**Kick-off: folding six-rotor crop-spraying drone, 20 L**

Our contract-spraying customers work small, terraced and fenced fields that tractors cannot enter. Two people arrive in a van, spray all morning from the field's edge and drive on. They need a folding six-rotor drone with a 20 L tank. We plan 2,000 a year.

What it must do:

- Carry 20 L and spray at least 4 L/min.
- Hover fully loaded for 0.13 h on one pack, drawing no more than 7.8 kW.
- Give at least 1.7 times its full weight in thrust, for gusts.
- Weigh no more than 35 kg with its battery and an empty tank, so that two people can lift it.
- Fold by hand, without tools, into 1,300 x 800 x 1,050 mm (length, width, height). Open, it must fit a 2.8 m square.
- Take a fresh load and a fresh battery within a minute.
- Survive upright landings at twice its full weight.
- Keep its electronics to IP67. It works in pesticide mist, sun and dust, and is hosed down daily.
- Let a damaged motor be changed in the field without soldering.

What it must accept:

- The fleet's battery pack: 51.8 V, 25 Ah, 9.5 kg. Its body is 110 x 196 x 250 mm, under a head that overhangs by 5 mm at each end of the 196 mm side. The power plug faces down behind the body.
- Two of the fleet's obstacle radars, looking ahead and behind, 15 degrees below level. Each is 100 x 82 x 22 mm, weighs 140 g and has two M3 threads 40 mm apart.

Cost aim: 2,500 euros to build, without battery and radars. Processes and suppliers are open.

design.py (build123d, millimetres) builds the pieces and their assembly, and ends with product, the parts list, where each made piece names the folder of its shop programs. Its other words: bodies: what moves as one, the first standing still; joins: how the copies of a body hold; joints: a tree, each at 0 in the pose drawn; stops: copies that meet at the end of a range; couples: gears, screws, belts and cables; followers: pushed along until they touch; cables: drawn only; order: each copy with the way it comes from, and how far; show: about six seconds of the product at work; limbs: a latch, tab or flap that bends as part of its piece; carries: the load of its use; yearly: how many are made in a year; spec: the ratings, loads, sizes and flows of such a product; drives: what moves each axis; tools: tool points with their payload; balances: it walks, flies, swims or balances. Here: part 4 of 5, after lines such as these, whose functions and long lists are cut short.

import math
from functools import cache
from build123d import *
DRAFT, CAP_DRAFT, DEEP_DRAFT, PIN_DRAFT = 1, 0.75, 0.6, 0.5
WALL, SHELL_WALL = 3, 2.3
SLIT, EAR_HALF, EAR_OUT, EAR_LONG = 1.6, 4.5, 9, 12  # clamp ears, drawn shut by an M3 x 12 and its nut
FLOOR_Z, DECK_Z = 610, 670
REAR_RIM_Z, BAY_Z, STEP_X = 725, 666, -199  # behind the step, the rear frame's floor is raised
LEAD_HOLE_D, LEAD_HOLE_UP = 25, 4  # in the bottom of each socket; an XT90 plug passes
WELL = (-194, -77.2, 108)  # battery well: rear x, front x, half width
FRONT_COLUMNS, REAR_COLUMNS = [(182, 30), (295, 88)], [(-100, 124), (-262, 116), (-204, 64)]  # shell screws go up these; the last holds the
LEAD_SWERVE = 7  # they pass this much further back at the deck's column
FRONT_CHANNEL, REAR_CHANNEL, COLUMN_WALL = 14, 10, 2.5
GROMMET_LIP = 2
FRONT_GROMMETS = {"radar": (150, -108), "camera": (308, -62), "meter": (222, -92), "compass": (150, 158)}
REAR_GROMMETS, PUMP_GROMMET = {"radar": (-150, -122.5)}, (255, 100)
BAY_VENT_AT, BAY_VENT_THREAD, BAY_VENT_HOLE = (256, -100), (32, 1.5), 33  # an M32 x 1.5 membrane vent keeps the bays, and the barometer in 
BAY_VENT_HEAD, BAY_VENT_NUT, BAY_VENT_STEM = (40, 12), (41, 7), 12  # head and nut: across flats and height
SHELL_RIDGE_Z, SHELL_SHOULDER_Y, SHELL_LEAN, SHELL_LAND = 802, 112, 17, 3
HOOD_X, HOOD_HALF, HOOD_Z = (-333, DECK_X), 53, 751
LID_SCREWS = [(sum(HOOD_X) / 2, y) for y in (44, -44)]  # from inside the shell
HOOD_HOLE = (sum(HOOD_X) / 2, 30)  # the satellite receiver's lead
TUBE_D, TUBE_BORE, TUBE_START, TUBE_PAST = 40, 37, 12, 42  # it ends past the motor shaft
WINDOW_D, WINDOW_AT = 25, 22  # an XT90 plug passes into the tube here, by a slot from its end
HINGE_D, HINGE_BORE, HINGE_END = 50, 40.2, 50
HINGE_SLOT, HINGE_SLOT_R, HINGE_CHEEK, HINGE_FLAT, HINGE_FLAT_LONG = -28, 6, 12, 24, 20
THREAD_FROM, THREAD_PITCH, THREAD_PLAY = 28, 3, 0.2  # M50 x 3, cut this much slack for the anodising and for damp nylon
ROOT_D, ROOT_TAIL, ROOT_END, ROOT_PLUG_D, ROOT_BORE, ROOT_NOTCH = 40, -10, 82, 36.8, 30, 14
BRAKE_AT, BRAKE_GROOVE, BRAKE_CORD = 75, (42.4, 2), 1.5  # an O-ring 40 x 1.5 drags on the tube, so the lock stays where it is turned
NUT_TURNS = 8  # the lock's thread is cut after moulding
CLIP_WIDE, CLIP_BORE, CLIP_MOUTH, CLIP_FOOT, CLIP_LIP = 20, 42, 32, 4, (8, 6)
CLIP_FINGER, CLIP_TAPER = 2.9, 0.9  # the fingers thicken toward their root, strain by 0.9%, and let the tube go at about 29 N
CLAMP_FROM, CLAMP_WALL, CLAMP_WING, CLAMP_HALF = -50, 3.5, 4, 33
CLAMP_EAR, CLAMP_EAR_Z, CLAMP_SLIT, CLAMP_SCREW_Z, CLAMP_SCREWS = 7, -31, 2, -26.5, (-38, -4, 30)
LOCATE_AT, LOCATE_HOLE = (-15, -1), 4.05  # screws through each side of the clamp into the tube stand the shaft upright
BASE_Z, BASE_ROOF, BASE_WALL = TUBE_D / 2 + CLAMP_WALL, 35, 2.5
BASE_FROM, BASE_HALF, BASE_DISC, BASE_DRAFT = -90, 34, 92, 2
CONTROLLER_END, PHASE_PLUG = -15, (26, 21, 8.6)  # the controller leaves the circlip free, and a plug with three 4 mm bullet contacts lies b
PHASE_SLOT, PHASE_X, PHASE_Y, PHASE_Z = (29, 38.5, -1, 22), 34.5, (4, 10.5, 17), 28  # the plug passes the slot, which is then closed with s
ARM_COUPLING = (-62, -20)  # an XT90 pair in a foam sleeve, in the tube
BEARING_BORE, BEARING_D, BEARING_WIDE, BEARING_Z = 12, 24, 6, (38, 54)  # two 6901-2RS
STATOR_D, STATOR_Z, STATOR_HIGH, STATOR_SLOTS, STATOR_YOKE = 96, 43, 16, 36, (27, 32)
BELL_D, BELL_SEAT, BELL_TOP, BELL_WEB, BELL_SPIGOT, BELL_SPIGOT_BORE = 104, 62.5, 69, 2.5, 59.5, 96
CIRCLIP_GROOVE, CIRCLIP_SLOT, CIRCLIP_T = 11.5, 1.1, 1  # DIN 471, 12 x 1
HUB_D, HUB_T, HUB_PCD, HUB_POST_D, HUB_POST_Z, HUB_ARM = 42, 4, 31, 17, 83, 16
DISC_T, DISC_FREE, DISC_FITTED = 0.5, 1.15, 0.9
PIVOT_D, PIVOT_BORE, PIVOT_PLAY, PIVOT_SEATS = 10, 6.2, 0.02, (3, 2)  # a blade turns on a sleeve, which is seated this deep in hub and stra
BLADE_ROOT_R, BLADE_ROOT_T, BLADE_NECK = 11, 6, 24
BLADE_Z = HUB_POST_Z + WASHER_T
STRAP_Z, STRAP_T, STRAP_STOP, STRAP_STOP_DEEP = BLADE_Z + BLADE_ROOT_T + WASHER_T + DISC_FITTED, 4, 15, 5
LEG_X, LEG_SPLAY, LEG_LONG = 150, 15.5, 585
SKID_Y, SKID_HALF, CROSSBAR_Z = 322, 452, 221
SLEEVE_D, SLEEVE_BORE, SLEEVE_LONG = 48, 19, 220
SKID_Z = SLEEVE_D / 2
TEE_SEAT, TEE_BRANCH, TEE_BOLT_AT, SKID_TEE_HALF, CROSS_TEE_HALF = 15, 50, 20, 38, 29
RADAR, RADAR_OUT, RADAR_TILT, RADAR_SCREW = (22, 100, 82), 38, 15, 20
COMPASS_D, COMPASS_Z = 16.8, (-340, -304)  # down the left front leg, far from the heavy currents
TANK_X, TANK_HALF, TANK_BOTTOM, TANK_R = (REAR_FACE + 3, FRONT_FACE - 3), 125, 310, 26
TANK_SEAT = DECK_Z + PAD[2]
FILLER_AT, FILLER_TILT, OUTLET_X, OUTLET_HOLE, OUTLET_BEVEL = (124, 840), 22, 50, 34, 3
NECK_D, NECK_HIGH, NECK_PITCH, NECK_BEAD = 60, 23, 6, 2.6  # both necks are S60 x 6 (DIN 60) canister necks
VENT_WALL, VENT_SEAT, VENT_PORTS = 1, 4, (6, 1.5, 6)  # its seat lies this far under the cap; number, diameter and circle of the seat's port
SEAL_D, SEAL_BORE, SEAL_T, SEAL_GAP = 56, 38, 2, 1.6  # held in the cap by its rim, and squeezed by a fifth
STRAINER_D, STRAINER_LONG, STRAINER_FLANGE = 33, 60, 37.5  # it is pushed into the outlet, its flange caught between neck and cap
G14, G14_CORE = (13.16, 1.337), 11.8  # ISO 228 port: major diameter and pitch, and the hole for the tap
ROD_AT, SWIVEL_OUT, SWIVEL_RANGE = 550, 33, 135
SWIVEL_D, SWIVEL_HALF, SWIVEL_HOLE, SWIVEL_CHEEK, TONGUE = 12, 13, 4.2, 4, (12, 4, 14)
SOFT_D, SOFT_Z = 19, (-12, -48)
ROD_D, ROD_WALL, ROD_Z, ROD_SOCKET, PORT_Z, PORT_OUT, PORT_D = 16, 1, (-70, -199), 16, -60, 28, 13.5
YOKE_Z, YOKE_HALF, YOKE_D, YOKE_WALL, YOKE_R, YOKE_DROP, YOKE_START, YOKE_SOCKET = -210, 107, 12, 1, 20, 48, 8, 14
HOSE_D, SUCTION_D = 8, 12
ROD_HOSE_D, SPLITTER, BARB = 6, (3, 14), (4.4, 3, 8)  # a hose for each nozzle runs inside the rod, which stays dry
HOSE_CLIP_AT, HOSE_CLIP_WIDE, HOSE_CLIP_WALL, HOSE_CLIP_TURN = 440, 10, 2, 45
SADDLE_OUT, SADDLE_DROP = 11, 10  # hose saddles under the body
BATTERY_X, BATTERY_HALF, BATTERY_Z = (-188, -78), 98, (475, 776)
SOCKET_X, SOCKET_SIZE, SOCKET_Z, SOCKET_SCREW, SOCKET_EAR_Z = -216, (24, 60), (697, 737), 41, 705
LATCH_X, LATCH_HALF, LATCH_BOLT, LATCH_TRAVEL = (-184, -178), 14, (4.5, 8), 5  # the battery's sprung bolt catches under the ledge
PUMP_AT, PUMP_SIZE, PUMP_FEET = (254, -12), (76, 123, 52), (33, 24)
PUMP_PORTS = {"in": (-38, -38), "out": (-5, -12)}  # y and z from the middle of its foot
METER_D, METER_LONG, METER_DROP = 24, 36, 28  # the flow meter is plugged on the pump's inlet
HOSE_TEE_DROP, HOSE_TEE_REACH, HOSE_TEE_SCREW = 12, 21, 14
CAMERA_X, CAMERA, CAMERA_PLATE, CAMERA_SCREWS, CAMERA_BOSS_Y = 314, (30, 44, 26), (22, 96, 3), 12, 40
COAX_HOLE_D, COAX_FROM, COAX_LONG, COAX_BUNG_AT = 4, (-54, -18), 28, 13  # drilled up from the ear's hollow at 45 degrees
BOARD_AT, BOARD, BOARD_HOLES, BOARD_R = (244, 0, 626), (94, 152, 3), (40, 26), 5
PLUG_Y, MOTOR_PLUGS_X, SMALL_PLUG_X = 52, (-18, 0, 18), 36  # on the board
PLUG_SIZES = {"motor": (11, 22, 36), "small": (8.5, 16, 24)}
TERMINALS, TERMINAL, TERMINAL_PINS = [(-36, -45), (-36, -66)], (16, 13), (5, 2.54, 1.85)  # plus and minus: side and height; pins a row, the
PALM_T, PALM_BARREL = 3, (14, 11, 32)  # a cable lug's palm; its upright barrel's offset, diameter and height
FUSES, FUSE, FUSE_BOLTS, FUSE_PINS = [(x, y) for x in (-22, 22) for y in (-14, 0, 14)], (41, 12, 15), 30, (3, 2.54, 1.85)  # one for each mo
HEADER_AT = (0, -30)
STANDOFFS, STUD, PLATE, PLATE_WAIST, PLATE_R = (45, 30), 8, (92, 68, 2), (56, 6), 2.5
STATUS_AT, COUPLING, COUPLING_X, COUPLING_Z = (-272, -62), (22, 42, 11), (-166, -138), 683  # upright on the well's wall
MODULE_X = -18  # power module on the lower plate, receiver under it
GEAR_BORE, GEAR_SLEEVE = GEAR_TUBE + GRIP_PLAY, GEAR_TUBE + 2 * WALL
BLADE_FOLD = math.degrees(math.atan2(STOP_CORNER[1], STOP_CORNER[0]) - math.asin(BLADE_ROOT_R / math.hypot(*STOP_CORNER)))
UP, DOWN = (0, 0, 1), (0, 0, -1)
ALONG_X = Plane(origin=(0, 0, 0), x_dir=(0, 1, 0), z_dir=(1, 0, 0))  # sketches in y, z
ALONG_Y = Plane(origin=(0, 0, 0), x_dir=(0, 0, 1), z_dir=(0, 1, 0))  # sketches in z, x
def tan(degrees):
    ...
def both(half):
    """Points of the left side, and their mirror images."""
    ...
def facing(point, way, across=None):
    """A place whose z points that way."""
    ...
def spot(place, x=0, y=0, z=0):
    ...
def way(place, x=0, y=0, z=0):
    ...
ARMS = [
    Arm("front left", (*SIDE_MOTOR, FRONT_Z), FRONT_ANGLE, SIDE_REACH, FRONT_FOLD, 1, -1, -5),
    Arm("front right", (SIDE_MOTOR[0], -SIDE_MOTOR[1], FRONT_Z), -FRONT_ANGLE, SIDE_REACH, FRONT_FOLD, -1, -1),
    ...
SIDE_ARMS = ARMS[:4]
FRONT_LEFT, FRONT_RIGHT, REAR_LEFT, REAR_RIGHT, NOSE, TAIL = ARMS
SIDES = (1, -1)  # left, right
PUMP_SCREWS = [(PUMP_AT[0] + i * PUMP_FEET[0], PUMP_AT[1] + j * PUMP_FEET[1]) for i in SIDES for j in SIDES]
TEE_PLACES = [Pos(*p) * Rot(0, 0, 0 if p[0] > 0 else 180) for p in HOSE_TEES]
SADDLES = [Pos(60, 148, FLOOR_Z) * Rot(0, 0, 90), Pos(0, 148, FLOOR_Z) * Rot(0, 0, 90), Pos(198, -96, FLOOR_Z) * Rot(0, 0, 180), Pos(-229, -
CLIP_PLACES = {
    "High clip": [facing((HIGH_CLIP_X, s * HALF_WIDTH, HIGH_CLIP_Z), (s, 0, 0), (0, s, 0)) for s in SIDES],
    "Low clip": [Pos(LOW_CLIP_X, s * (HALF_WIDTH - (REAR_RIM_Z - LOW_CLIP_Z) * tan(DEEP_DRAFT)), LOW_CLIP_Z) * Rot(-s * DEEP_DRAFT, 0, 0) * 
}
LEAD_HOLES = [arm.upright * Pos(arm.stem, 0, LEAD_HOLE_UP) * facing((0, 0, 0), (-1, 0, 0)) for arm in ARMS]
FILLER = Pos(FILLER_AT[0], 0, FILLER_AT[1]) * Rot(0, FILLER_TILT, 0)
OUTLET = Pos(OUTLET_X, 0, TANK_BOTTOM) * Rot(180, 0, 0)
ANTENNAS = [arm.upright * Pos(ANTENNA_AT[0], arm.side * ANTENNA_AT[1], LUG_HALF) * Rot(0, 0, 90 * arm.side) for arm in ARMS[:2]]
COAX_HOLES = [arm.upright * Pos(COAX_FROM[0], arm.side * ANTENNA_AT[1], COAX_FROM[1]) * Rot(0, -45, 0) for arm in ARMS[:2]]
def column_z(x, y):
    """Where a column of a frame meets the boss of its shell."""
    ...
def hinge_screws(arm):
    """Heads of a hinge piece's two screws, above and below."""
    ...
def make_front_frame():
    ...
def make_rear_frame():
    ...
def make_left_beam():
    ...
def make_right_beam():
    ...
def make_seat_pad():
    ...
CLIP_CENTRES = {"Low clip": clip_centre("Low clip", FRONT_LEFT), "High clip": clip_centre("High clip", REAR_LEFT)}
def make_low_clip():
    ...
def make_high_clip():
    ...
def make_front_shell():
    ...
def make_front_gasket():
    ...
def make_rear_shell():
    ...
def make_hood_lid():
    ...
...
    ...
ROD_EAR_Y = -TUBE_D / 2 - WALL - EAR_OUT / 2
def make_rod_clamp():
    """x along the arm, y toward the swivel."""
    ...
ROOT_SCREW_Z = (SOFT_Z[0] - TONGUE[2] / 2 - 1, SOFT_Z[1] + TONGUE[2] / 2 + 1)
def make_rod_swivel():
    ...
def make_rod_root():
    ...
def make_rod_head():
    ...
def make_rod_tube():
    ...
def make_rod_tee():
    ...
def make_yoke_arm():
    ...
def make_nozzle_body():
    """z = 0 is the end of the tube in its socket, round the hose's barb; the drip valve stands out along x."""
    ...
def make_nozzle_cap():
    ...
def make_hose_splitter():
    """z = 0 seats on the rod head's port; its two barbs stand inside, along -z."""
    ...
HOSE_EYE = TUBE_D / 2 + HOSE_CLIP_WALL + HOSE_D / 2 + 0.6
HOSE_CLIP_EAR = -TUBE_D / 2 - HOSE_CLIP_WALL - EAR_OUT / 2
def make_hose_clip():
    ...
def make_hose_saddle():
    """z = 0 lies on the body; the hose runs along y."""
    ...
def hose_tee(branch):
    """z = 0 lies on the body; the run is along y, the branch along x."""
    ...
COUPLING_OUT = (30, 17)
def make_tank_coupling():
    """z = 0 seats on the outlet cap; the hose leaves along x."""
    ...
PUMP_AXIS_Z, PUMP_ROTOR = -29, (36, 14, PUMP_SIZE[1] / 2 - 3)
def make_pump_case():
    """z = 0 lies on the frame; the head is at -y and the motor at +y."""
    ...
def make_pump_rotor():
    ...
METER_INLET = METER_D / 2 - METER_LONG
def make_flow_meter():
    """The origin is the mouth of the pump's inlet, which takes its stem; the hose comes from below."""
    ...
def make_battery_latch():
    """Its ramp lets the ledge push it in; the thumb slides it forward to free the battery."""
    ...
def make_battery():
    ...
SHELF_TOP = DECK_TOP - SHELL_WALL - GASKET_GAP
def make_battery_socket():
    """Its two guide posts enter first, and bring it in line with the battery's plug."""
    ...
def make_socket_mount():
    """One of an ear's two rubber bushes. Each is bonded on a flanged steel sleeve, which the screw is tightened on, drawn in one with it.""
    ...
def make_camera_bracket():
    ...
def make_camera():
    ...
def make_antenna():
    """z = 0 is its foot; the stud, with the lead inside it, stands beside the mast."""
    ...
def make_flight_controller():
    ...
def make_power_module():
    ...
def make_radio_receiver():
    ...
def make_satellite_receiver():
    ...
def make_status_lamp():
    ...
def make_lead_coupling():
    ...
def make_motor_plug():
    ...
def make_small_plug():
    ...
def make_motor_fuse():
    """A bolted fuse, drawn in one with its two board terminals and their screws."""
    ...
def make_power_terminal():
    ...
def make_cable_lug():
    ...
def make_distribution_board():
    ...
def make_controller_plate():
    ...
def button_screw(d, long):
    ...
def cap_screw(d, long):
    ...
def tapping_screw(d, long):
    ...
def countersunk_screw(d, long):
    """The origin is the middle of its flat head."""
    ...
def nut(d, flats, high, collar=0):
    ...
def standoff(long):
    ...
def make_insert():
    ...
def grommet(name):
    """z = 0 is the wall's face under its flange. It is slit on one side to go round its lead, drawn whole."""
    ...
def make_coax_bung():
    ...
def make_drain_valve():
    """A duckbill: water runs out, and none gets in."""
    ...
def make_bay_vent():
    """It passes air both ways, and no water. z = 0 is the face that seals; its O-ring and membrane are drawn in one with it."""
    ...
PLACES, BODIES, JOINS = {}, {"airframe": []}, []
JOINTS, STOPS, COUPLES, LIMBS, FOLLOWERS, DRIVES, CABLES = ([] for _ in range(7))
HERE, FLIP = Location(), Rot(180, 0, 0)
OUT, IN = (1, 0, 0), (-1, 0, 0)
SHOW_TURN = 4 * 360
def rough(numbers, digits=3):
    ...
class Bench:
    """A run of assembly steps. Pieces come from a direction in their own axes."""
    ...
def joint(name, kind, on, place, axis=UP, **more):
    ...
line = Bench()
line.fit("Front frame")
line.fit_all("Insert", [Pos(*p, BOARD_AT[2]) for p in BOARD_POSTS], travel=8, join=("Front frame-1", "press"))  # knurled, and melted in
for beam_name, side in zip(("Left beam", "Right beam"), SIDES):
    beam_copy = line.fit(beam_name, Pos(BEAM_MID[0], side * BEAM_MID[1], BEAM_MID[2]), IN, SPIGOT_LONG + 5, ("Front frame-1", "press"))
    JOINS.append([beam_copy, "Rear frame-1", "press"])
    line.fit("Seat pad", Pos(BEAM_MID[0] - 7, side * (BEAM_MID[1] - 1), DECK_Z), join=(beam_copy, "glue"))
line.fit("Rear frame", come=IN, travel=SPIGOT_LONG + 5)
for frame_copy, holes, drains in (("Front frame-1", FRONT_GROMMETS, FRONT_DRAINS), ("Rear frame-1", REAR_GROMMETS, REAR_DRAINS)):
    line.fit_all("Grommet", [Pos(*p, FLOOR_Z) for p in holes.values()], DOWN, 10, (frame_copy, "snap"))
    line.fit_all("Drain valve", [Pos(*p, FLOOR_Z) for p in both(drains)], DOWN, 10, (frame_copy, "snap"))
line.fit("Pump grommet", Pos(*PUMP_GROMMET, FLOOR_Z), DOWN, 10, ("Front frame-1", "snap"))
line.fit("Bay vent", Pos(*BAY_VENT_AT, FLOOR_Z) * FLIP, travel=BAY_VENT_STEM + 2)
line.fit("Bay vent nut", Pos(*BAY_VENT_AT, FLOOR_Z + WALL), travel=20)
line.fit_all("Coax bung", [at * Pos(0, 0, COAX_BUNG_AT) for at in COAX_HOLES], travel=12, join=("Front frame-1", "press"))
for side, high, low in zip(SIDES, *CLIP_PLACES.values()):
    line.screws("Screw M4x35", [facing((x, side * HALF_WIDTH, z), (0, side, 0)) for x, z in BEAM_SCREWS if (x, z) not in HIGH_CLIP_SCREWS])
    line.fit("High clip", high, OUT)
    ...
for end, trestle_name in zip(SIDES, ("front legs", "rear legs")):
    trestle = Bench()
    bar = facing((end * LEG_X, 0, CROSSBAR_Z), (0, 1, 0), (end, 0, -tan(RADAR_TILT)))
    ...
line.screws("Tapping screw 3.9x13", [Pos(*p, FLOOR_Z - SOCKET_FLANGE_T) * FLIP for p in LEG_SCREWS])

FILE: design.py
for k, side in enumerate(SIDES):
    along = Pos(0, side * SKID_Y, SKID_Z) * Rot(side * LEG_SPLAY, 0, 0) * ALONG_X.location
    skid = line.fit("Skid", along, travel=SKID_HALF + LEG_X + 45)
    for foot in PLACES["Skid tee"][k::2]:
        line.bolt("Screw M3x30", "Nut M3", foot * Pos(TEE_BOLT_AT, 0, 0), GEAR_SLEEVE / 2 + 0.4)
    for tip in (along, along * FLIP):
        line.fit("Foot sleeve", tip * Pos(0, 0, SKID_HALF - SLEEVE_LONG), travel=SLEEVE_LONG + 5, join=(skid, "press"))
        line.fit("Tube plug", tip * Pos(0, 0, SKID_HALF), travel=15, join=(skid, "press"))  # by its ribs, drawn smooth


def rotor_unit(arm):
    """Motor, speed controller and tube clamp, built from the base up."""
    at, rotor = arm.motor, arm.name + " rotor"
    unit, spinning = Bench(arm.name + " arm"), Bench(rotor)
    base = unit.fit("Motor base", at)

    def bearing(z):
        unit.fit("Bearing outer ring", at * Pos(0, 0, z), DOWN, 45, (base, "press"))
        return unit.fit("Bearing inner ring", at * Pos(0, 0, z), body=rotor, together=True)

    upper = bearing(BEARING_Z[1])
    unit.fit("Bearing spacer", at * Pos(0, 0, BEARING_Z[1] - SPACER_HIGH), DOWN, 40, (base, "glue"))
    stator = unit.fit("Stator", at, join=(base, "glue"))
    unit.fit("Winding", at, together=True)
    bell_copy = spinning.fit("Bell", arm.rotor)
    shaft = spinning.fit("Shaft", at, travel=40, join=(bell_copy, "press"))
    magnets = spinning.fit("Magnet ring", at, DOWN, join=(bell_copy, "glue"))
    unit.take(arm.name + " bell", spinning, UP, 35)  # a tube up the open tower backs the upper inner ring
    lower = bearing(BEARING_Z[0])  # pressed by both its rings, with an anvil on the shaft's head
    JOINS.extend([inner, shaft, "press"] for inner in (upper, lower))  # a push fit; the circlip takes the thrust
    unit.fit("Circlip", at * Pos(0, 0, BEARING_Z[0] - CIRCLIP_T), DOWN, 20, (shaft, "snap"), rotor)
    controller = unit.fit("Speed controller", at, DOWN, join=(base, "glue"))
    unit.fit("Phase plug", at, DOWN, join=(controller, "glue"))  # its socket half is potted on the controller
    clamp = unit.fit("Motor clamp", at, DOWN)
    unit.screws("Screw M4x12", [at * Pos(*p, BASE_Z - CLAMP_WING) * FLIP for p in BASE_POINTS])
    joint(rotor, "hinge", arm.name + " arm", at * Pos(0, 0, STATOR_Z), (0, 0, arm.spin))
    DRIVES.append({"joint": rotor, "by": [stator, magnets], "rated": 3.5, "peak": 6.9, "speed": 6 * 4200})
    return unit, clamp


def propeller(arm):
    at, rotor = arm.rotor, arm.name + " rotor"
    line.body = rotor
    line.fit("Hub", at)
    line.screws("Screw M4x10", [at * Pos(*p, BELL_TOP + HUB_T) for p in HUB_POINTS])
    line.fit_all("Pivot sleeve", [p * Pos(0, 0, HUB_POST_Z - PIVOT_SEATS[0]) for p in arm.blades])
    line.fit_all("Blade washer", [p * Pos(0, 0, HUB_POST_Z) for p in arm.blades])
    blades = [line.fit("Left-turning blade" if arm.spin > 0 else "Right-turning blade", p * Pos(0, 0, BLADE_Z), body=f"{arm.name} blade {k + 1}") for k, p in enumerate(arm.blades)]
    washers = line.fit_all("Blade washer", [p * Pos(0, 0, BLADE_Z + BLADE_ROOT_T) for p in arm.blades])
    line.fit_all("Disc spring", [p * Pos(0, 0, STRAP_Z - DISC_FITTED) for p in arm.blades])
    strap = line.fit("Hub strap", at * Pos(0, 0, STRAP_Z) * Rot(0, 0, 90))
    line.screws("Screw M6x25", [p * Pos(0, 0, STRAP_Z + STRAP_T) for p in arm.blades])  # tightened to 6 N m on the sleeves
    line.body, fold = "airframe", round(BLADE_FOLD, 1)
    for k, p in enumerate(arm.blades):
        name = f"{arm.name} blade {k + 1}"
        joint(name, "hinge", rotor, p * Pos(0, 0, BLADE_Z), range=[-fold, fold], holds_by=[washers[k], blades[k]])
        STOPS.extend({"joint": name, "at": s * fold, "between": [blades[k], strap]} for s in SIDES)


def spray_rod(arm):
    """The rod below its swivel, with two nozzles."""
    at, rod = arm.rod, Bench(arm.name + " rod")
    tube = rod.fit("Rod tube", at * Pos(0, 0, ROD_Z[1]))
    tee_copy = rod.fit("Rod tee", arm.yoke, DOWN, join=(tube, "glue"))
    for half in (arm.yoke, arm.yoke * Rot(0, 0, 180)):
        yoke = rod.fit("Yoke arm", half, OUT, join=(tee_copy, "glue"))
        nozzle = half * Pos(YOKE_HALF, 0, -YOKE_DROP)
        nozzle_copy = rod.fit("Nozzle body", nozzle, DOWN, join=(yoke, "press"))  # by a collet
        rod.fit("Nozzle cap", nozzle, DOWN, join=(nozzle_copy, "press"))  # by a quarter-turn bayonet on a gasket
    head = rod.fit("Rod head", at, join=(tube, "glue"))
    rod.fit("Hose splitter", at * facing((-PORT_OUT, 0, PORT_Z), IN, (0, 1, 0)), travel=15, join=(head, "press"))
    rod.fit("Rod root", at)
    swivel = rod.fit("Rod swivel", at)
    rod.screws("Tapping screw 2.9x16", [at * facing((0, -arm.side * SOFT_D / 2, z), (0, -arm.side, 0)) for z in ROOT_SCREW_Z])
    return rod, swivel


def stowage_clip(name, k, tube):
    """The tube springs the clip's two fingers apart on its way in."""
    copy, at, (x, y) = f"{name}-{k + 1}", CLIP_PLACES[name][k], CLIP_CENTRES[name]
    for s, finger in zip(SIDES, ("upper", "lower")):
        low, high = sorted((y + s * 12, y + s * 30))
        root = spot(at, x, y + s * (CLIP_BORE + CLIP_FINGER) / 2)
        LIMBS.append({"name": f"{copy} {finger} finger", "of": copy, "box": [rough((x, low, -CLIP_WIDE)), rough((x + CLIP_BORE, high, CLIP_WIDE))], "at": rough(root), "axis": rough(way(at, z=s)), "range": [0, 13]})
        FOLLOWERS.append({"joint": LIMBS[-1]["name"], "between": [LIMBS[-1]["name"], tube], "toward": -1})
    return copy


def before_folding(arm):
    """Its lock is unscrewed and its blades are laid along it; a rear arm's rod is swung up, and a front arm waits for the rear one."""
    moves = {arm.name + " lock.turn": 360 * NUT_TURNS, arm.name + " blade 1": 90, arm.name + " blade 2": -90}
    if arm.turned_on:
        moves[arm.name + " rotor"] = SHOW_TURN - arm.turned_on
    if arm in (REAR_LEFT, REAR_RIGHT):
        moves[arm.name + " rod"] = SWIVEL_RANGE
    if arm in (FRONT_LEFT, FRONT_RIGHT):
        rear = ARMS[ARMS.index(arm) + 2]
        moves = {**before_folding(rear), rear.name + " arm": rear.fold, **moves}
    return moves


# Arms, each from its hinge outward
for arm, lead_hole in zip(ARMS, LEAD_HOLES):
    name, outward = arm.name + " arm", way(arm.upright, 1)
    frame_copy = "Front frame-1" if spot(arm.upright)[0] > 0 else "Rear frame-1"
    # the harness is laid first; hinge piece and arm go on over its plug, before the pivot bolt
    line.fit("Harness grommet", lead_hole, DOWN, 65, (frame_copy, "snap"))
    hinge = line.fit("Hinge piece" if arm.side else "End hinge piece", arm.hinge * facing((0, 0, 0), OUT, DOWN), travel=60, join=(frame_copy, "press"))
    line.screws("Screw M4x10", hinge_screws(arm))
    boom, along = Bench(name), arm.upright * ALONG_X.location
    root = boom.fit("Arm root", arm.hinge)
    tube = boom.fit("Side arm tube" if arm.side else "End arm tube", arm.upright, OUT, ROOT_END, (root, "glue"))
    collar = boom.fit("Lock collar", along, travel=arm.reach + TUBE_PAST, join=(tube, "glue"))
    line.take(name, boom, outward, HINGE_END + 15)
    line.bolt("Bolt M8x65", "Lock nut M8", arm.upright if arm.side else arm.hinge, HINGE_FLAT)
    # the lock rides on the tube, and its thread on the hinge piece draws it along
    lock = arm.name + " lock"
    sleeve = Bench(lock)
    lock_copy = sleeve.fit("Arm lock", along)
    brake = sleeve.fit("Lock ring", along * Pos(0, 0, BRAKE_AT), travel=15, join=(lock_copy, "snap"))
    line.take(lock, sleeve, outward, arm.reach + TUBE_PAST)
    joint(lock, "turn-slide", name, arm.upright, OUT, range={"turn": [0, 360 * NUT_TURNS], "slide": [0, THREAD_PITCH * NUT_TURNS]}, holds_by=[brake, tube])
    COUPLES.append({"follows": lock + ".slide", "drive": lock + ".turn", "ratio": THREAD_PITCH / 360, "between": [lock_copy, hinge]})
    STOPS.append({"joint": lock + ".slide", "at": 0, "between": [lock_copy, collar]})
    line.body = name
    if arm.side:
        line.fit("Hose clip", arm.hose_clip, travel=arm.reach + TUBE_PAST - HOSE_CLIP_AT + 10, join=(tube, "clamp"))
        line.bolt("Screw M3x12", "Nut M3", arm.hose_clip * Pos(HOSE_CLIP_EAR, 0, 0) * ALONG_Y.location, EAR_HALF)
        rod_clamp = line.fit("Rod clamp", arm.clamp, (arm.side, 0, 0), arm.reach + TUBE_PAST - ROD_AT + 20, (tube, "clamp"))
        line.bolt("Screw M3x12", "Nut M3", arm.clamp * Pos(0, ROD_EAR_Y, 0), EAR_HALF)
    line.fit("Arm coupling", arm.motor, OUT, TUBE_PAST - ARM_COUPLING[0] + 5, (tube, "press"))  # the harness has slack to draw it out at the tube's end
    unit, clamp = rotor_unit(arm)
    line.take(arm.name + " rotor unit", unit, outward, TUBE_PAST - BASE_FROM + 5)
    JOINS.append([clamp, tube, "clamp"])
    line.screws("Screw M4x6", [arm.motor * facing((x, s * BASE_Z, 0), (0, s, 0)) for s in SIDES for x in LOCATE_AT])
    line.screws("Screw M4x14", [arm.motor * facing((x, -CLAMP_EAR, CLAMP_SCREW_Z), (0, -1, 0)) for x in CLAMP_SCREWS])
    line.fit("Arm lamp", arm.motor, OUT, 15, (tube, "press"))  # by its ribbed plug, drawn smooth
    if arm.side:
        rod, swivel = spray_rod(arm)
        line.take(rod.body, rod, way(arm.upright, 0, arm.side), 30)
        line.bolt("Cap screw M4x40", "Lock nut M4", arm.rod * facing((0, 0, 0), IN), SWIVEL_HALF + SWIVEL_CHEEK)
        joint(rod.body, "hinge", name, arm.rod, (arm.side, 0, 0), range=[0, SWIVEL_RANGE], holds_by=[rod_clamp, swivel])
        STOPS.extend({"joint": rod.body, "at": a, "between": [swivel, rod_clamp]} for a in (0, SWIVEL_RANGE))
        stop = stowage_clip("Low clip" if frame_copy == "Front frame-1" else "High clip", ARMS.index(arm) % 2, tube)
    else:
        stop = frame_copy
    joint(name, "hinge", "airframe", arm.hinge, range=[0, arm.fold], after=before_folding(arm), holds_by=[lock_copy, hinge])
    STOPS += [{"joint": name, "at": 0, "between": [root, hinge]}, {"joint": name, "at": arm.fold, "between": [tube, stop]}]
    line.body = "airframe"

# Pump, plumbing and camera, under the body
PUMP = Pos(*PUMP_AT, FLOOR_Z)
line.fit("Pump case", PUMP, DOWN)
line.fit("Pump rotor", PUMP, body="pump", together=True)
line.screws("Tapping screw 3.9x13", [Pos(*p, FLOOR_Z - WALL) * FLIP for p in PUMP_SCREWS], PUMP_SIZE[2] + 20)
joint("pump", "hinge", "airframe", PUMP * Pos(0, 0, PUMP_AXIS_Z), (0, 1, 0))
DRIVES.append({"joint": "pump", "by": ["Pump case-1", "Pump rotor-1"], "rated": 0.25, "peak": 0.45, "speed": 6 * 3000})
METER = PUMP * Pos(-PUMP_SIZE[0] / 2 - 8, *PUMP_PORTS["in"])
line.fit("Flow meter", METER, IN, 20, ("Pump case-1", "press"))  # by the port's push-in collet
line.fit("Pump tee", TEE_PLACES[0], DOWN)
line.fit_all("Hose tee", TEE_PLACES[1:], DOWN)
line.fit_all("Hose saddle", SADDLES, DOWN)
line.screws("Tapping screw 3.9x13", [p * Pos(0, 0, -WALL) * FLIP for p in [*(p * Pos(-HOSE_TEE_SCREW, 0, 0) for p in TEE_PLACES), *SADDLES]], 80)
CAMERA_AT, eye = Pos(CAMERA_X, 0, FLOOR_Z), Bench()
eye.fit("Camera bracket", CAMERA_AT)
eye.fit("Camera", CAMERA_AT * Pos(0, 0, -CAMERA_PLATE[2]), DOWN)
eye.screws("Countersunk screw M3x8", [CAMERA_AT * Pos(0, s * CAMERA_SCREWS, 0) for s in SIDES])
line.take("camera", eye, DOWN, 30)
line.screws("Tapping screw 3.9x13", [CAMERA_AT * Pos(0, s * CAMERA_BOSS_Y, -CAMERA_PLATE[2]) * FLIP for s in SIDES])

# Electronics: the board, and two plates stacked over it; "glue" under a module, coupling or lamp is foam tape that peels off
BOARD_TOP = Pos(*BOARD_AT) * Pos(0, 0, BOARD[2])
LOWER_PLATE = BOARD_TOP * Pos(0, 0, STANDOFFS[0])
UPPER_PLATE = LOWER_PLATE * Pos(0, 0, PLATE[2] + STANDOFFS[1])
CORNERS = [Pos(i * BOARD_HOLES[0], j * BOARD_HOLES[1], 0) for i in SIDES for j in SIDES]
MOTOR_PLUGS = {"front left": (MOTOR_PLUGS_X[2], PLUG_Y), "tail": (MOTOR_PLUGS_X[1], PLUG_Y), "rear left": (MOTOR_PLUGS_X[0], PLUG_Y),
               "nose": (MOTOR_PLUGS_X[2], -PLUG_Y), "front right": (MOTOR_PLUGS_X[1], -PLUG_Y), "rear right": (MOTOR_PLUGS_X[0], -PLUG_Y)}
SMALL_PLUGS = {"pump": (SMALL_PLUG_X, PLUG_Y), "power module": (SMALL_PLUG_X, -PLUG_Y)}
power = Bench()
board = power.fit("Distribution board", Pos(*BOARD_AT))
for plug_name, points in (("Motor plug", MOTOR_PLUGS.values()), ("Small plug", SMALL_PLUGS.values()), ("Power terminal", TERMINALS), ("Motor fuse", FUSES)):
    power.fit_all(plug_name, [BOARD_TOP * Pos(*p) for p in points], join=(board, "solder"))
line.take("distribution board", power, UP, 150)
CABLE_LUGS = [BOARD_TOP * Pos(*p, TERMINAL[1]) for p in TERMINALS]
line.fit_all("Cable lug", CABLE_LUGS, travel=60)
line.screws("Screw M8x12", [at * Pos(0, 0, PALM_T) for at in CABLE_LUGS], 40)
line.fit_all("Long standoff", [BOARD_TOP * p for p in CORNERS], travel=10)
deck = Bench()
plate = deck.fit("Controller plate", LOWER_PLATE)
deck.fit("Power module", LOWER_PLATE * Pos(MODULE_X, 0, PLATE[2]), join=(plate, "glue"))
deck.fit("Radio receiver", LOWER_PLATE * Pos(MODULE_X, 0, 0) * FLIP, join=(plate, "glue"))
line.take("lower plate", deck, UP, 100)
line.fit_all("Short standoff", [LOWER_PLATE * Pos(0, 0, PLATE[2]) * p for p in CORNERS], travel=10)
plate = line.fit("Controller plate", UPPER_PLATE)
line.screws("Screw M3x8", [UPPER_PLATE * Pos(0, 0, PLATE[2]) * p for p in CORNERS])
line.fit("Flight controller", UPPER_PLATE * Pos(0, 0, PLATE[2]), join=(plate, "glue"))
for at in ANTENNAS:
    line.fit("Antenna", at, travel=15)
    line.fit("Thin nut M6", at * Pos(0, 0, -WALL) * FLIP, travel=60)
inlet, MOUNTS = Bench(), [Pos(SOCKET_X, s * SOCKET_SCREW, SOCKET_EAR_Z) for s in SIDES]
socket_copy = inlet.fit("Battery socket")
inlet.fit_all("Socket mount", [at * face for face in (FLIP, Pos(0, 0, WALL)) for at in MOUNTS], travel=10, join=(socket_copy, "press"))
inlet.fit("Socket gasket", Pos(SOCKET_X, 0, SHELF_TOP), travel=40, join=(socket_copy, "glue"))
line.take("battery socket", inlet, UP, 40)
line.screws("Tapping screw 3.9x19", [at * Pos(0, 0, WALL + GROMMET_LIP) for at in MOUNTS])
well_wall = WELL[2] + WALL + (REAR_RIM_Z - COUPLING_Z) * tan(DEEP_DRAFT)
COUPLINGS = {name: Pos(x, s * well_wall, COUPLING_Z) * Rot(s * DEEP_DRAFT, 0, 0) * facing((0, 0, 0), (0, s, 0), OUT)
             for name, x, s in (("rear left", COUPLING_X[0], 1), ("rear right", COUPLING_X[0], -1), ("tail", COUPLING_X[1], 1))}
line.fit_all("Lead coupling", list(COUPLINGS.values()), travel=15, join=("Rear frame-1", "glue"))
line.fit("Status lamp", Pos(*STATUS_AT, BAY_Z) * FLIP, join=("Rear frame-1", "glue"))

# Shells, screwed from below through the frames' columns
line.fit("Front gasket", join=("Front frame-1", "glue"))
line.fit("Rear gasket", Pos(0, 0, REAR_RIM_Z), join=("Rear frame-1", "glue"))
line.fit("Front shell", travel=120)
SATELLITE, cover = Pos(HOOD_HOLE[0], -12, HOOD_Z), Bench()
shell = cover.fit("Rear shell")
cover.fit("Satellite receiver", SATELLITE, join=(shell, "glue"))
cover.fit("Hood grommet", Pos(*HOOD_HOLE, HOOD_Z) * FLIP, DOWN, 10, (shell, "snap"))
cover.fit("Hood lid")
cover.screws("Tapping screw 2.9x9.5", [Pos(*p, HOOD_Z - SHELL_WALL) * FLIP for p in LID_SCREWS], 30)
line.take("rear shell", cover, UP, 40)
line.screws("Tapping screw 2.9x9.5", [Pos(*p, column_z(*p) - COLUMN_WALL) * FLIP for p in both(FRONT_COLUMNS + REAR_COLUMNS)], 190)

# Tank and battery drop in from above
vessel = Bench("tank")
vessel.fit("Tank")
FILLER_END, OUTLET_END = (at * Pos(0, 0, NECK_HIGH) for at in (FILLER, OUTLET))
SEAL_AT, COUPLING_AT = Pos(0, 0, (SEAL_GAP - SEAL_T) / 2), OUTLET_END * Pos(0, 0, PORT_FACE)
sump = Bench("tank")
outlet_copy = sump.fit("Outlet cap", OUTLET_END)
sump.fit("Cap seal", OUTLET_END * SEAL_AT, DOWN, join=(outlet_copy, "press"))
vessel.fit("Strainer", OUTLET_END, travel=STRAINER_LONG + 5, join=("Tank-1", "press"))
vessel.take("outlet cap", sump, DOWN, NECK_HIGH)
vessel.screw_on(OUTLET, NECK_PITCH)
vessel.fit("Tank coupling", COUPLING_AT, travel=12)
lid = Bench("filler cap")
filler_copy = lid.fit("Filler cap", FILLER_END)
lid.fit("Cap seal", FILLER_END * SEAL_AT, DOWN, join=(filler_copy, "press"))
lid.fit("Tank vent", FILLER_END, DOWN, join=(filler_copy, "weld"))  # ultrasonically, by a ridge on its flange
lid.fit("Vent umbrella", FILLER_END * Pos(0, 0, SEAL_GAP - VENT_SEAT), together=True)
vessel.take("filler cap", lid, way(FILLER, *UP), NECK_HIGH)
vessel.screw_on(FILLER, NECK_PITCH)
TANK_LIFT, BATTERY_LIFT = SHELL_RIDGE_Z - TANK_BOTTOM + 60, REAR_RIM_Z - BATTERY_Z[0] + 40
line.take("tank", vessel, UP, TANK_LIFT)
line.fit("Battery", travel=BATTERY_LIFT, body="battery")
latch = line.fit("Battery latch", body="battery latch", together=True)
line.steps[-1]["aside"] = {latch: [LATCH_TRAVEL, 0, 0]}
joint("tank", "slide", "airframe", Pos(OUTLET_X, 0, TANK_SEAT), range=[0, TANK_LIFT], comes_out=True)
joint("filler cap", "screw", "tank", FILLER_END, range=[0, 360 * 3], pitch=NECK_PITCH, comes_out=True)
joint("battery", "slide", "airframe", Pos(sum(BATTERY_X) / 2, 0, REAR_RIM_Z), range=[0, BATTERY_LIFT], comes_out=True, after={"battery latch": LATCH_TRAVEL}, holds_by=[latch, "Rear frame-1"])
joint("battery latch", "slide", "battery", Pos(LATCH_X[0], 0, REAR_RIM_Z), OUT, range=[0, LATCH_TRAVEL], holds_by=[latch, "Battery-1"])
STOPS += [{"joint": "battery latch", "at": at, "between": [latch, "Battery-1"]} for at in (0, LATCH_TRAVEL)]
STOPS += [{"joint": "tank", "at": 0, "between": ["Tank-1", "Seat pad-1"]}, {"joint": "battery", "at": 0, "between": ["Battery-1", "Rear frame-1"]}]
for arm in ARMS:
    propeller(arm)



BLACK_LEAD, RED_LEAD, HOSE = "black rubber", "red rubber", "#a9bfd0 plastic"
BATTERY_LEAD_D, CORE_D, PHASE_D, SIGNAL_D, SENSOR_D, PUMP_LEAD_D, THIN_D = 10.5, 4.4, 4, 3, 4, 5, 2
HARNESS_D = 8  # a motor's supply cores and their signal pair, in a braided sleeve and potted round where they pass their seal, are drawn as one cable
LANES = {"upper": (149, 646), "lower": (149, 635), "top": (159, 651), "middle": (159, 644), "bottom": (159, 633)}  # y and z in a beam
LOOP_Z, PLUG_TOP = 695, {kind: BOARD_AT[2] + BOARD[2] + size[2] for kind, size in PLUG_SIZES.items()}
OVER_RIBS = REAR_RIM_Z + 2
PORT_Y, PORT_HIGH = 22, spot(UPPER_PLATE)[2] + 10  # the flight controller's sockets


def route(d, finish, corners, bend=4):
    """A cable from corner to corner, bent at so many diameters where there is room. A corner is a point on the airframe, or (body, point)."""
    corners = [c if isinstance(c[0], str) else ("airframe", c) for c in corners]
    points = [Vector(p) for _, p in corners]
    runs = [b - a for a, b in zip(points, points[1:])]
    wants = [0, *(bend * d * tan(a.get_angle(b) / 2) for a, b in zip(runs, runs[1:])), 0]
    room = [min(1, 0.98 * run.length / max(a + b, 0.01)) for run, a, b in zip(runs, wants, wants[1:])]
    through = [[corners[0][0], rough(points[0], 1), rough(runs[0].normalized())]]
    for k in range(1, len(points) - 1):
        reach = wants[k] * min(room[k - 1], room[k])
        through += [[corners[k][0], rough(points[k] + run.normalized() * s * reach, 1), rough(run.normalized())] for run, s in ((runs[k - 1], -1), (runs[k], 1))]
    through.append([corners[-1][0], rough(points[-1], 1), rough(runs[-1].normalized())])
    through = [t for k, t in enumerate(through) if k in (0, len(through) - 1) or min(math.dist(t[1], through[j][1]) for j in (k - 1, -1)) > 2]
    CABLES.append({"d": d, "finish": finish, "through": through})


def lane(name, side, start=-110, end=160):
    return [(x, side * LANES[name][0], LANES[name][1]) for x in (start, end)]


def into_plug(at, kind="motor", high=LOOP_Z):
    x, y = BOARD_AT[0] + at[0], at[1]
    return [(x, y + math.copysign(45, y), high), (x, y, high), (x, y, PLUG_TOP[kind])]


def into_controller(x, side):
    return [(x, side * 60, PORT_HIGH), (x, side * PORT_Y, PORT_HIGH)]


for arm in ARMS:
    body, side = arm.name + " arm", 1 if arm in (FRONT_LEFT, REAR_LEFT, TAIL) else -1
    on_arm = lambda place, *p: (body, spot(place, *p))
    for y in PHASE_Y:
        route(PHASE_D, RED_LEAD, [on_arm(arm.motor, x, y, z) for x, z in ((CONTROLLER_END + PHASE_PLUG[0], PHASE_Z), (PHASE_X, PHASE_Z), (PHASE_X, STATOR_Z - 2.3))])
    for finish, y in ((RED_LEAD, -2.4), (BLACK_LEAD, -7)):  # the controller's tail
        route(CORE_D, finish, [on_arm(arm.motor, x, y, z) for x, z in ((CONTROLLER_END, PHASE_Z + 1), (WINDOW_AT + 6, PHASE_Z + 1), (WINDOW_AT + 6, 0), (ARM_COUPLING[1], 0))])
    route(THIN_D, BLACK_LEAD, [on_arm(arm.motor, *p) for p in ((CONTROLLER_END, -14, PHASE_Z), (WINDOW_AT - 3, -10, PHASE_Z), (WINDOW_AT - 3, -10, 8), (TUBE_PAST - 8, -11, 8))])
    # the harness passes the pivot bolt's plain shank on the side that the arm folds to
    harness = [on_arm(arm.motor, ARM_COUPLING[0]), on_arm(arm.hinge, 120), on_arm(arm.hinge, 40, 9), spot(arm.hinge, -20, 9), spot(arm.upright, arm.stem + 14, 0, LEAD_HOLE_UP)]
    inside, plug = lambda by: spot(arm.upright, arm.stem - by, 0, LEAD_HOLE_UP), into_plug(MOTOR_PLUGS[arm.name])
    if arm in (FRONT_LEFT, FRONT_RIGHT):
        route(HARNESS_D, BLACK_LEAD, [*harness, inside(25), (176, side * 120, LOOP_Z + 9), *into_plug(MOTOR_PLUGS[arm.name], high=LOOP_Z + 9)], 3.1)
    elif arm is NOSE:
        route(HARNESS_D, BLACK_LEAD, [*harness, inside(26), (*plug[1][:2], LOOP_Z + 4), plug[2]], 3.1)
    else:  # over the ribs, down through its coupling, and along a beam
        low, high = sorted((spot(COUPLINGS[arm.name], 0, s * COUPLING[1] / 2, COUPLING[2] / 2) for s in SIDES), key=lambda p: p[2])
        if arm is TAIL:
            over, way_on = [inside(34), (-262, 36, OVER_RIBS), (-240, 112, OVER_RIBS), (-205, 136, OVER_RIBS + 6)], lane("lower", side, -106, 168)
        else:
            over, way_on = [inside(28), (-211, side * 115, OVER_RIBS + 12)], lane("upper" if side > 0 else "bottom", side, -112, 158 if side > 0 else 146)
        route(HARNESS_D, BLACK_LEAD, [*harness, *over, (*high[:2], OVER_RIBS + 12), high], 3.1)
        route(HARNESS_D, BLACK_LEAD, [low, (*low[:2], FLOOR_Z + 22), *way_on, (way_on[1][0] + 8, side * 128, LOOP_Z), *plug])
for finish, s, name, at in zip((RED_LEAD, BLACK_LEAD), SIDES, ("lower", "upper"), CABLE_LUGS):  # side by side under the deck, one above the other in the beam
    x, y, barrel_top = SOCKET_X + 5.5 * s, -126.5 + 5.5 * s, spot(at, -PALM_BARREL[0], 0, PALM_BARREL[2])
    under_deck = [(x - back, -out, SHELF_TOP - 9) for back, out in ((0, SOCKET_SIZE[1] / 2), (0, 39), (LEAD_SWERVE, 55), (LEAD_SWERVE, 86))]
    route(BATTERY_LEAD_D, finish, [*under_deck, (x - LEAD_SWERVE, y, OVER_RIBS + 4), (-150 - 6 * s, y - 14, OVER_RIBS + 4), *lane(name, -1, -128 - 6 * s, 169 + 3 * s),
                                   (172 + 3 * s, -122, LOOP_Z + 20 + 6 * s), (*barrel_top[:2], LOOP_Z + 20 + 6 * s), barrel_top])
pump_hole, pump_plug, module_plug = PUMP_GROMMET, *((BOARD_AT[0] + x, y) for x, y in SMALL_PLUGS.values())
route(PUMP_LEAD_D, BLACK_LEAD, [spot(PUMP, 1, PUMP_SIZE[1] / 2, PUMP_AXIS_Z), (*pump_hole, FLOOR_Z + PUMP_AXIS_Z), (*pump_hole, 678), (*pump_plug, 678), (*pump_plug, PLUG_TOP["small"])])
route(SENSOR_D, RED_LEAD, [(*module_plug, PLUG_TOP["small"]), (*module_plug, 701), (268, -12, 701), spot(LOWER_PLATE, MODULE_X + 17, -12, 18)])
module_back = BOARD_AT[0] + MODULE_X - 16

for y, low, high, turn_x in ((0, 683, PORT_HIGH, 193), (8, 667, PORT_HIGH, 186), (-10, 663, 685, 190)):  # power module, receiver and controller, each to each
    route(SIGNAL_D, BLACK_LEAD, [(module_back, y, low), (turn_x, y, low), (turn_x, y, high), (module_back, y, high)])
route(SENSOR_D, BLACK_LEAD, [(253, PORT_Y, PORT_HIGH), (253, 37, PORT_HIGH), (253, 37, 655), spot(BOARD_TOP, *HEADER_AT, 26), spot(BOARD_TOP, *HEADER_AT)])
route(SIGNAL_D, BLACK_LEAD, [spot(SATELLITE, 0, 22, 9), (*HOOD_HOLE, HOOD_Z + 9), (*HOOD_HOLE, OVER_RIBS), (-240, 125, OVER_RIBS), (-185, 152, OVER_RIBS), *lane("top", 1, end=148), (156, 136, LOOP_Z), *into_controller(222, 1)], 3.1)
route(SIGNAL_D, BLACK_LEAD, [(*STATUS_AT, BAY_Z), (*STATUS_AT, OVER_RIBS), (-240, -140, OVER_RIBS), (-185, -159, OVER_RIBS), *lane("top", -1, -140, 146), (154, -140, LOOP_Z), *into_controller(235, -1)])
for bar, hole, inside in zip(PLACES["Obstacle radar"], (FRONT_GROMMETS["radar"], REAR_GROMMETS["radar"]), ([(*FRONT_GROMMETS["radar"], 695), *into_controller(222, -1)], [(*REAR_GROMMETS["radar"], 640), *lane("middle", -1, end=148), (158, -136, LOOP_Z), *into_controller(266, -1)])):
    route(SENSOR_D, BLACK_LEAD, [*(spot(bar, RADAR_OUT + RADAR[0] / 2, 0, -RADAR[1] / 2 - out) for out in (0, 30)), (hole[0], -228, 270), (*hole, FLOOR_Z - 25), *inside])
meter_hole, compass_hole, compass_leg = FRONT_GROMMETS["meter"], FRONT_GROMMETS["compass"], PLACES["Compass"][0]
route(SENSOR_D, BLACK_LEAD, [spot(METER, -10, -METER_D / 2), spot(METER, -10, -METER_D / 2 - 18), (*meter_hole, spot(METER)[2]), (*meter_hole, PORT_HIGH), *into_controller(248, -1)])
route(SENSOR_D, BLACK_LEAD, [spot(compass_leg, z=COMPASS_Z[1]), spot(compass_leg, z=-60), (*compass_hole, FLOOR_Z - 6), (*compass_hole, FLOOR_Z + 16), (172, 134, 630), (172, 124, LOOP_Z + 8), *into_controller(236, 1)])
camera_z = FLOOR_Z - CAMERA_PLATE[2] - CAMERA[2] / 2 - 4
route(SENSOR_D, BLACK_LEAD, [(FRONT_GROMMETS["camera"][0], -CAMERA[1] / 2, camera_z), (*FRONT_GROMMETS["camera"], camera_z), (*FRONT_GROMMETS["camera"], 686), (284, -64, 686), (274, -38, 668), (262, -10, 667), (module_back + 32, -10, 667)])
for at, hole, s in zip(ANTENNAS, COAX_HOLES, SIDES):
    route(THIN_D, BLACK_LEAD, [spot(at, z=-9), spot(at, z=-45), spot(hole, z=-7), spot(hole, z=COAX_LONG + 15), (217, s * 80, 669), (217, s * 23, 669)])


def tee_mouth(k, x, y, out=0):
    return spot(TEE_PLACES[k], x * (HOSE_TEE_REACH + out), y * (HOSE_TEE_REACH + out), -HOSE_TEE_DROP)


def saddle_eye(k, along):
    return spot(SADDLES[k], SADDLE_OUT, along, -SADDLE_DROP)


pump_mouth, meter_mouth = spot(PUMP, -PUMP_SIZE[0] / 2 - 8, *PUMP_PORTS["out"]), spot(METER, METER_INLET, 0, -METER_DROP)
route(SUCTION_D, HOSE, [*(("tank", spot(COUPLING_AT, x, 0, COUPLING_OUT[1])) for x in (COUPLING_OUT[0], 110)), (meter_mouth[0], -12, spot(COUPLING_AT, z=COUPLING_OUT[1])[2] + 40), (*meter_mouth[:2], 470), meter_mouth])
route(SUCTION_D, HOSE, [pump_mouth, tee_mouth(0, 1, 0)])
route(HOSE_D, HOSE, [tee_mouth(0, 0, 1), tee_mouth(1, 0, -1)])
route(HOSE_D, HOSE, [tee_mouth(1, 1, 0), tee_mouth(1, 1, 0, 32), (213, 198, 596), (120, 198, 596), saddle_eye(0, -28), saddle_eye(1, 50), (-110, 198, 598), (-205, 198, 606), (-296, 165, 650), tee_mouth(2, 1, 0, 35), tee_mouth(2, 1, 0)])
HOSE_STARTS = [
    [tee_mouth(1, 0, 1), tee_mouth(1, 0, 1, 16), (203, 165, 582)],
    [tee_mouth(0, 0, -1), tee_mouth(0, 0, -1, 16), saddle_eye(2, -20), saddle_eye(2, 22), (203, -190, 578)],
    [tee_mouth(2, 0, -1), tee_mouth(2, 0, -1, 30)],
    [tee_mouth(2, 0, 1), saddle_eye(3, -40), saddle_eye(3, 45)],
]
for arm, start in zip(SIDE_ARMS, HOSE_STARTS):
    sag, eye = spot(arm.upright, 60, 0, -64), [spot(arm.hose_clip, HOSE_EYE, 0, along) for along in (-60, 22)]
    route(HOSE_D, HOSE, [*start, *((arm.name + " arm", p) for p in (sag, *eye)), *((arm.name + " rod", spot(arm.rod, -PORT_OUT - out, 0, PORT_Z)) for out in (SPLITTER[1] + 28, SPLITTER[1]))])
    for s in SIDES:  # down the rod, and across the tee into the far yoke arm
        r = s * ROD_HOSE_D / 2
        y = r * math.copysign(1, spot(arm.motor)[1])
        down = [spot(arm.rod, *p) for p in ((SPLITTER[0] + BARB[2] - PORT_OUT, y, PORT_Z), (3.8, 0.9 * y, PORT_Z + 2), (2, y, PORT_Z - 40))]
        across = [spot(arm.yoke, *p) for p in ((-0.8 * r, r, 50), (-r, 0.6 * r, -1.5), (s * (YOKE_HALF - 0.5), 0, 0), (s * YOKE_HALF, 0, BARB[2] - YOKE_DROP))]
        route(ROD_HOSE_D, HOSE, [(arm.name + " rod", p) for p in down + across], 3.05)


def copies(name, piece):
    return [place * piece for place in PLACES[name]]


if __name__ == "__main__":
    assembly = Compound(children=[
        *copies("Front frame", make_front_frame()),  # Front frame
        *copies("Rear frame", make_rear_frame()),  # Rear frame
        *copies("Left beam", make_left_beam()),  # Left beam
        *copies("Right beam", make_right_beam()),  # Right beam
        *copies("Seat pad", make_seat_pad()),  # Seat pad
        *copies("Low clip", make_low_clip()),  # Low clip
        *copies("High clip", make_high_clip()),  # High clip
        *copies("Front shell", make_front_shell()),  # Front shell
        *copies("Rear shell", make_rear_shell()),  # Rear shell
        *copies("Hood lid", make_hood_lid()),  # Hood lid
        *copies("Front gasket", make_front_gasket()),  # Front gasket
        *copies("Rear gasket", make_rear_gasket()),  # Rear gasket
        *copies("Socket gasket", make_socket_gasket()),  # Socket gasket
        *copies("Tank", make_tank()),  # Tank
        *copies("Filler cap", make_filler_cap()),  # Filler cap
        *copies("Outlet cap", make_outlet_cap()),  # Outlet cap
        *copies("Cap seal", make_cap_seal()),  # Cap seal
        *copies("Tank vent", make_tank_vent()),  # Tank vent
        *copies("Vent umbrella", make_vent_umbrella()),  # Vent umbrella
        *copies("Strainer", make_strainer()),  # Strainer
        *copies("Tank coupling", make_tank_coupling()),  # Tank coupling
        *copies("Hinge piece", make_hinge_piece()),  # Hinge piece
        *copies("End hinge piece", make_end_hinge_piece()),  # End hinge piece
        *copies("Arm root", make_arm_root()),  # Arm root
        *copies("Arm lock", make_arm_lock()),  # Arm lock
        *copies("Lock collar", make_lock_collar()),  # Lock collar
        *copies("Lock ring", make_lock_ring()),  # Lock ring
        *copies("Side arm tube", make_side_tube()),  # Side arm tube
        *copies("End arm tube", make_end_tube()),  # End arm tube
        *copies("Motor clamp", make_motor_clamp()),  # Motor clamp
        *copies("Motor base", make_motor_base()),  # Motor base
        *copies("Speed controller", make_speed_controller()),  # Speed controller
        *copies("Phase plug", make_phase_plug()),  # Phase plug
        *copies("Arm coupling", make_arm_coupling()),  # Arm coupling
        *copies("Stator", make_stator()),  # Stator
        *copies("Winding", make_winding()),  # Winding
        *copies("Magnet ring", make_magnet_ring()),  # Magnet ring
        *copies("Bell", make_bell()),  # Bell
        *copies("Shaft", make_shaft()),  # Shaft
        *copies("Bearing outer ring", make_bearing_outer_ring()),  # Bearing outer ring
        *copies("Bearing inner ring", make_bearing_inner_ring()),  # Bearing inner ring
        *copies("Bearing spacer", make_bearing_spacer()),  # Bearing spacer
        *copies("Circlip", make_circlip()),  # Circlip
        *copies("Hub", make_hub()),  # Hub
        *copies("Hub strap", make_hub_strap()),  # Hub strap
        *copies("Blade washer", make_blade_washer()),  # Blade washer
        *copies("Pivot sleeve", make_pivot_sleeve()),  # Pivot sleeve
        *copies("Disc spring", make_disc_spring()),  # Disc spring
        *copies("Left-turning blade", make_ccw_blade()),  # Left-turning blade
        *copies("Right-turning blade", make_cw_blade()),  # Right-turning blade
        *copies("Arm lamp", make_arm_lamp()),  # Arm lamp
        *copies("Leg socket", make_leg_socket()),  # Leg socket
        *copies("Leg", make_leg()),  # Leg
        *copies("Crossbar", make_crossbar()),  # Crossbar
        *copies("Skid", make_skid()),  # Skid
        *copies("Crossbar tee head half", make_crossbar_tee_head_half()),  # Crossbar tee head half
        *copies("Crossbar tee nut half", make_crossbar_tee_nut_half()),  # Crossbar tee nut half
        *copies("Skid tee", make_skid_tee()),  # Skid tee
        *copies("Foot sleeve", make_foot_sleeve()),  # Foot sleeve
        *copies("Tube plug", make_tube_plug()),  # Tube plug
        *copies("Radar bracket", make_radar_bracket()),  # Radar bracket
        *copies("Obstacle radar", make_radar()),  # Obstacle radar
        *copies("Compass", make_compass()),  # Compass
        *copies("Rod clamp", make_rod_clamp()),  # Rod clamp
        *copies("Rod swivel", make_rod_swivel()),  # Rod swivel
        *copies("Rod root", make_rod_root()),  # Rod root
        *copies("Rod head", make_rod_head()),  # Rod head
        *copies("Rod tube", make_rod_tube()),  # Rod tube
        *copies("Rod tee", make_rod_tee()),  # Rod tee
        *copies("Yoke arm", make_yoke_arm()),  # Yoke arm
        *copies("Nozzle body", make_nozzle_body()),  # Nozzle body
        *copies("Nozzle cap", make_nozzle_cap()),  # Nozzle cap
        *copies("Hose splitter", make_hose_splitter()),  # Hose splitter
        *copies("Hose clip", make_hose_clip()),  # Hose clip
        *copies("Hose saddle", make_hose_saddle()),  # Hose saddle
        *copies("Pump tee", hose_tee(SUCTION_D)),  # Pump tee
        *copies("Hose tee", hose_tee(HOSE_D)),  # Hose tee
        *copies("Pump case", make_pump_case()),  # Pump case
        *copies("Pump rotor", make_pump_rotor()),  # Pump rotor
        *copies("Flow meter", make_flow_meter()),  # Flow meter
        *copies("Battery", make_battery()),  # Battery
        *copies("Battery latch", make_battery_latch()),  # Battery latch
        *copies("Battery socket", make_battery_socket()),  # Battery socket
        *copies("Socket mount", make_socket_mount()),  # Socket mount
        *copies("Distribution board", make_distribution_board()),  # Distribution board
        *copies("Power terminal", make_power_terminal()),  # Power terminal
        *copies("Cable lug", make_cable_lug()),  # Cable lug
        *copies("Motor plug", make_motor_plug()),  # Motor plug
        *copies("Small plug", make_small_plug()),  # Small plug
        *copies("Motor fuse", make_motor_fuse()),  # Motor fuse
        *copies("Lead coupling", make_lead_coupling()),  # Lead coupling
        *copies("Controller plate", make_controller_plate()),  # Controller plate
        *copies("Flight controller", make_flight_controller()),  # Flight controller
        *copies("Power module", make_power_module()),  # Power module
        *copies("Radio receiver", make_radio_receiver()),  # Radio receiver
        *copies("Satellite receiver", make_satellite_receiver()),  # Satellite receiver
        *copies("Status lamp", make_status_lamp()),  # Status lamp
        *copies("Antenna", make_antenna()),  # Antenna
        *copies("Camera bracket", make_camera_bracket()),  # Camera bracket
        *copies("Camera", make_camera()),  # Camera
        *copies("Grommet", grommet("Grommet")),  # Grommet
        *copies("Pump grommet", grommet("Pump grommet")),  # Pump grommet
        *copies("Harness grommet", grommet("Harness grommet")),  # Harness grommet
        *copies("Hood grommet", grommet("Hood grommet")),  # Hood grommet
        *copies("Coax bung", make_coax_bung()),  # Coax bung
        *copies("Drain valve", make_drain_valve()),  # Drain valve
        *copies("Bay vent", make_bay_vent()),  # Bay vent
        *copies("Bay vent nut", nut(BAY_VENT_THREAD[0], *BAY_VENT_NUT)),  # Bay vent nut
        *copies("Insert", make_insert()),  # Insert
        *copies("Long standoff", standoff(STANDOFFS[0])),  # Long standoff
        *copies("Short standoff", standoff(STANDOFFS[1])),  # Short standoff
        *copies("Screw M3x8", button_screw(3, 8)),  # Screw M3x8
        *copies("Screw M3x12", button_screw(3, 12)),  # Screw M3x12
        *copies("Screw M3x30", button_screw(3, 30)),  # Screw M3x30
        *copies("Screw M4x6", button_screw(4, 6)),  # Screw M4x6
        *copies("Screw M4x10", button_screw(4, 10)),  # Screw M4x10
        *copies("Screw M4x12", button_screw(4, 12)),  # Screw M4x12
        *copies("Screw M4x14", button_screw(4, 14)),  # Screw M4x14
        *copies("Screw M4x35", button_screw(4, 35)),  # Screw M4x35
        *copies("Screw M4x40", button_screw(4, 40)),  # Screw M4x40
        *copies("Screw M6x25", button_screw(6, 25)),  # Screw M6x25
        *copies("Screw M8x12", button_screw(8, 12)),  # Screw M8x12
        *copies("Bolt M8x65", button_screw(8, 65)),  # Bolt M8x65
        *copies("Tapping screw 2.9x9.5", tapping_screw(2.9, 9.5)),  # Tapping screw 2.9x9.5
        *copies("Tapping screw 2.9x16", tapping_screw(2.9, 16)),  # Tapping screw 2.9x16
        *copies("Tapping screw 3.9x13", tapping_screw(3.9, 13)),  # Tapping screw 3.9x13
        *copies("Tapping screw 3.9x19", tapping_screw(3.9, 19)),  # Tapping screw 3.9x19
        *copies("Cap screw M4x40", cap_screw(4, 40)),  # Cap screw M4x40
        *copies("Countersunk screw M3x8", countersunk_screw(3, 8)),  # Countersunk screw M3x8
        *copies("Nut M3", nut(3, 5.5, 2.4)),  # Nut M3
        *copies("Nut M4", nut(4, 7, 3.2)),  # Nut M4
        *copies("Thin nut M6", nut(6, 10, 3)),  # Thin nut M6
        *copies("Lock nut M4", nut(4, 7, 3.2, 1.8)),  # Lock nut M4
        *copies("Lock nut M8", nut(8, 13, 6.8, 2.4)),  # Lock nut M8
    ])


def made(folder, material, finish, **more):
    return {"folder": folder, "material": material, "finish": finish, **more}


def bought(name, material, finish, grams, **more):
    return {"bought": name, "material": material, "finish": finish, "grams": grams, **more}


def thread(male, d, pitch, start, end):
    return {"male": male, "d": d, "pitch": pitch, "from": rough(start), "to": rough(end)}


def on_axis(male, size, z0, z1, place=HERE):
    return thread(male, *size, spot(place, z=z0), spot(place, z=z1))


NYLON, BLACK, RED, ANODISED = "PA6-GF30", "#1c1c1e plastic", "#e8120e plastic", "black anodised"
STAINLESS = {"material": "stainless steel 304", "finish": "blackened stainless steel"}  # A2 fasteners
M3, M4, M6, M8, M50 = (3, 0.5), (4, 0.7), (6, 1), (8, 1.25), (HINGE_D, THREAD_PITCH)
STATOR = "wound stator 9616, 36 slots, 110 rpm/V, 52 V 80 A peak"
PUMP_NAME = "brushless motor with diaphragm pump head, 5 L/min 0.35 MPa, 44-61 V 150 W, IP67"
BATTERY_NAME = "lithium polymer flight battery 14S 51.8 V 25 Ah, 500 A peak, with fuse, protection board, thermistor, switch and sprung latch"
VENT_NAME = "weld-in two-way breather valve for a 5 mm hole, umbrella and duckbill: opens inward at 3 mbar and outward at 30"
SPIN_UP = {arm.name + " rotor": SHOW_TURN for arm in ARMS}

product = {
    "name": "Folding six-rotor crop sprayer, 20 L",
    "yearly": 2000,
    "pieces": {
        "Front frame": made("front_frame", NYLON, BLACK),
        "Rear frame": made("rear_frame", NYLON, BLACK),
        "Left beam": made("left_beam", "aluminium 6063-T6", ANODISED),
        "Right beam": made("right_beam", "aluminium 6063-T6", ANODISED),
        "Seat pad": made("seat_pad", "rubber EPDM", "black rubber"),
        "Low clip": made("low_clip", "acetal (POM)", BLACK),
        "High clip": made("high_clip", "acetal (POM)", BLACK),
        "Front shell": made("front_shell", "ASA", RED),
        "Rear shell": made("rear_shell", "ASA", RED),
        "Hood lid": made("hood_lid", "ASA", RED),
        "Front gasket": made("front_gasket", "foam", "black foam"),
        "Rear gasket": made("rear_gasket", "foam", "black foam"),
        "Socket gasket": made("socket_gasket", "foam", "black foam"),
        "Tank": made("tank", "HDPE", "#c9cacc plastic"),
        "Filler cap": made("filler_cap", "PP", BLACK),
        "Outlet cap": made("outlet_cap", "PP", BLACK, threads=[on_axis(False, G14, SEAL_GAP, PORT_FACE)]),
        "Cap seal": made("cap_seal", "rubber EPDM", "black rubber"),
        "Hinge piece": made("hinge_piece", "aluminium 6061-T6", ANODISED, threads=[on_axis(True, M50, THREAD_FROM, HINGE_END)]),
        "End hinge piece": made("end_hinge_piece", "aluminium 6061-T6", ANODISED, threads=[on_axis(True, M50, THREAD_FROM, HINGE_END)]),
        "Arm root": made("arm_root", NYLON, BLACK),
        "Arm lock": made("arm_lock", NYLON, BLACK, threads=[on_axis(False, M50, THREAD_FROM, HINGE_END)]),
        "Lock collar": made("lock_collar", "aluminium 6061-T6", ANODISED),
        "Motor clamp": made("motor_clamp", "aluminium 6063-T6", ANODISED),
        "Motor base": made("motor_base", "aluminium A380", "black paint"),
        "Bell": made("bell", "aluminium A380", "black paint"),
        "Shaft": made("shaft", "stainless steel 420", "stainless steel"),
        "Bearing spacer": made("bearing_spacer", "aluminium 6061-T6", "aluminium"),
        "Hub": made("hub", "aluminium A380", "black paint"),
        "Hub strap": made("hub_strap", "aluminium 6061-T6", ANODISED),
        "Pivot sleeve": made("pivot_sleeve", "stainless steel 303", "stainless steel"),
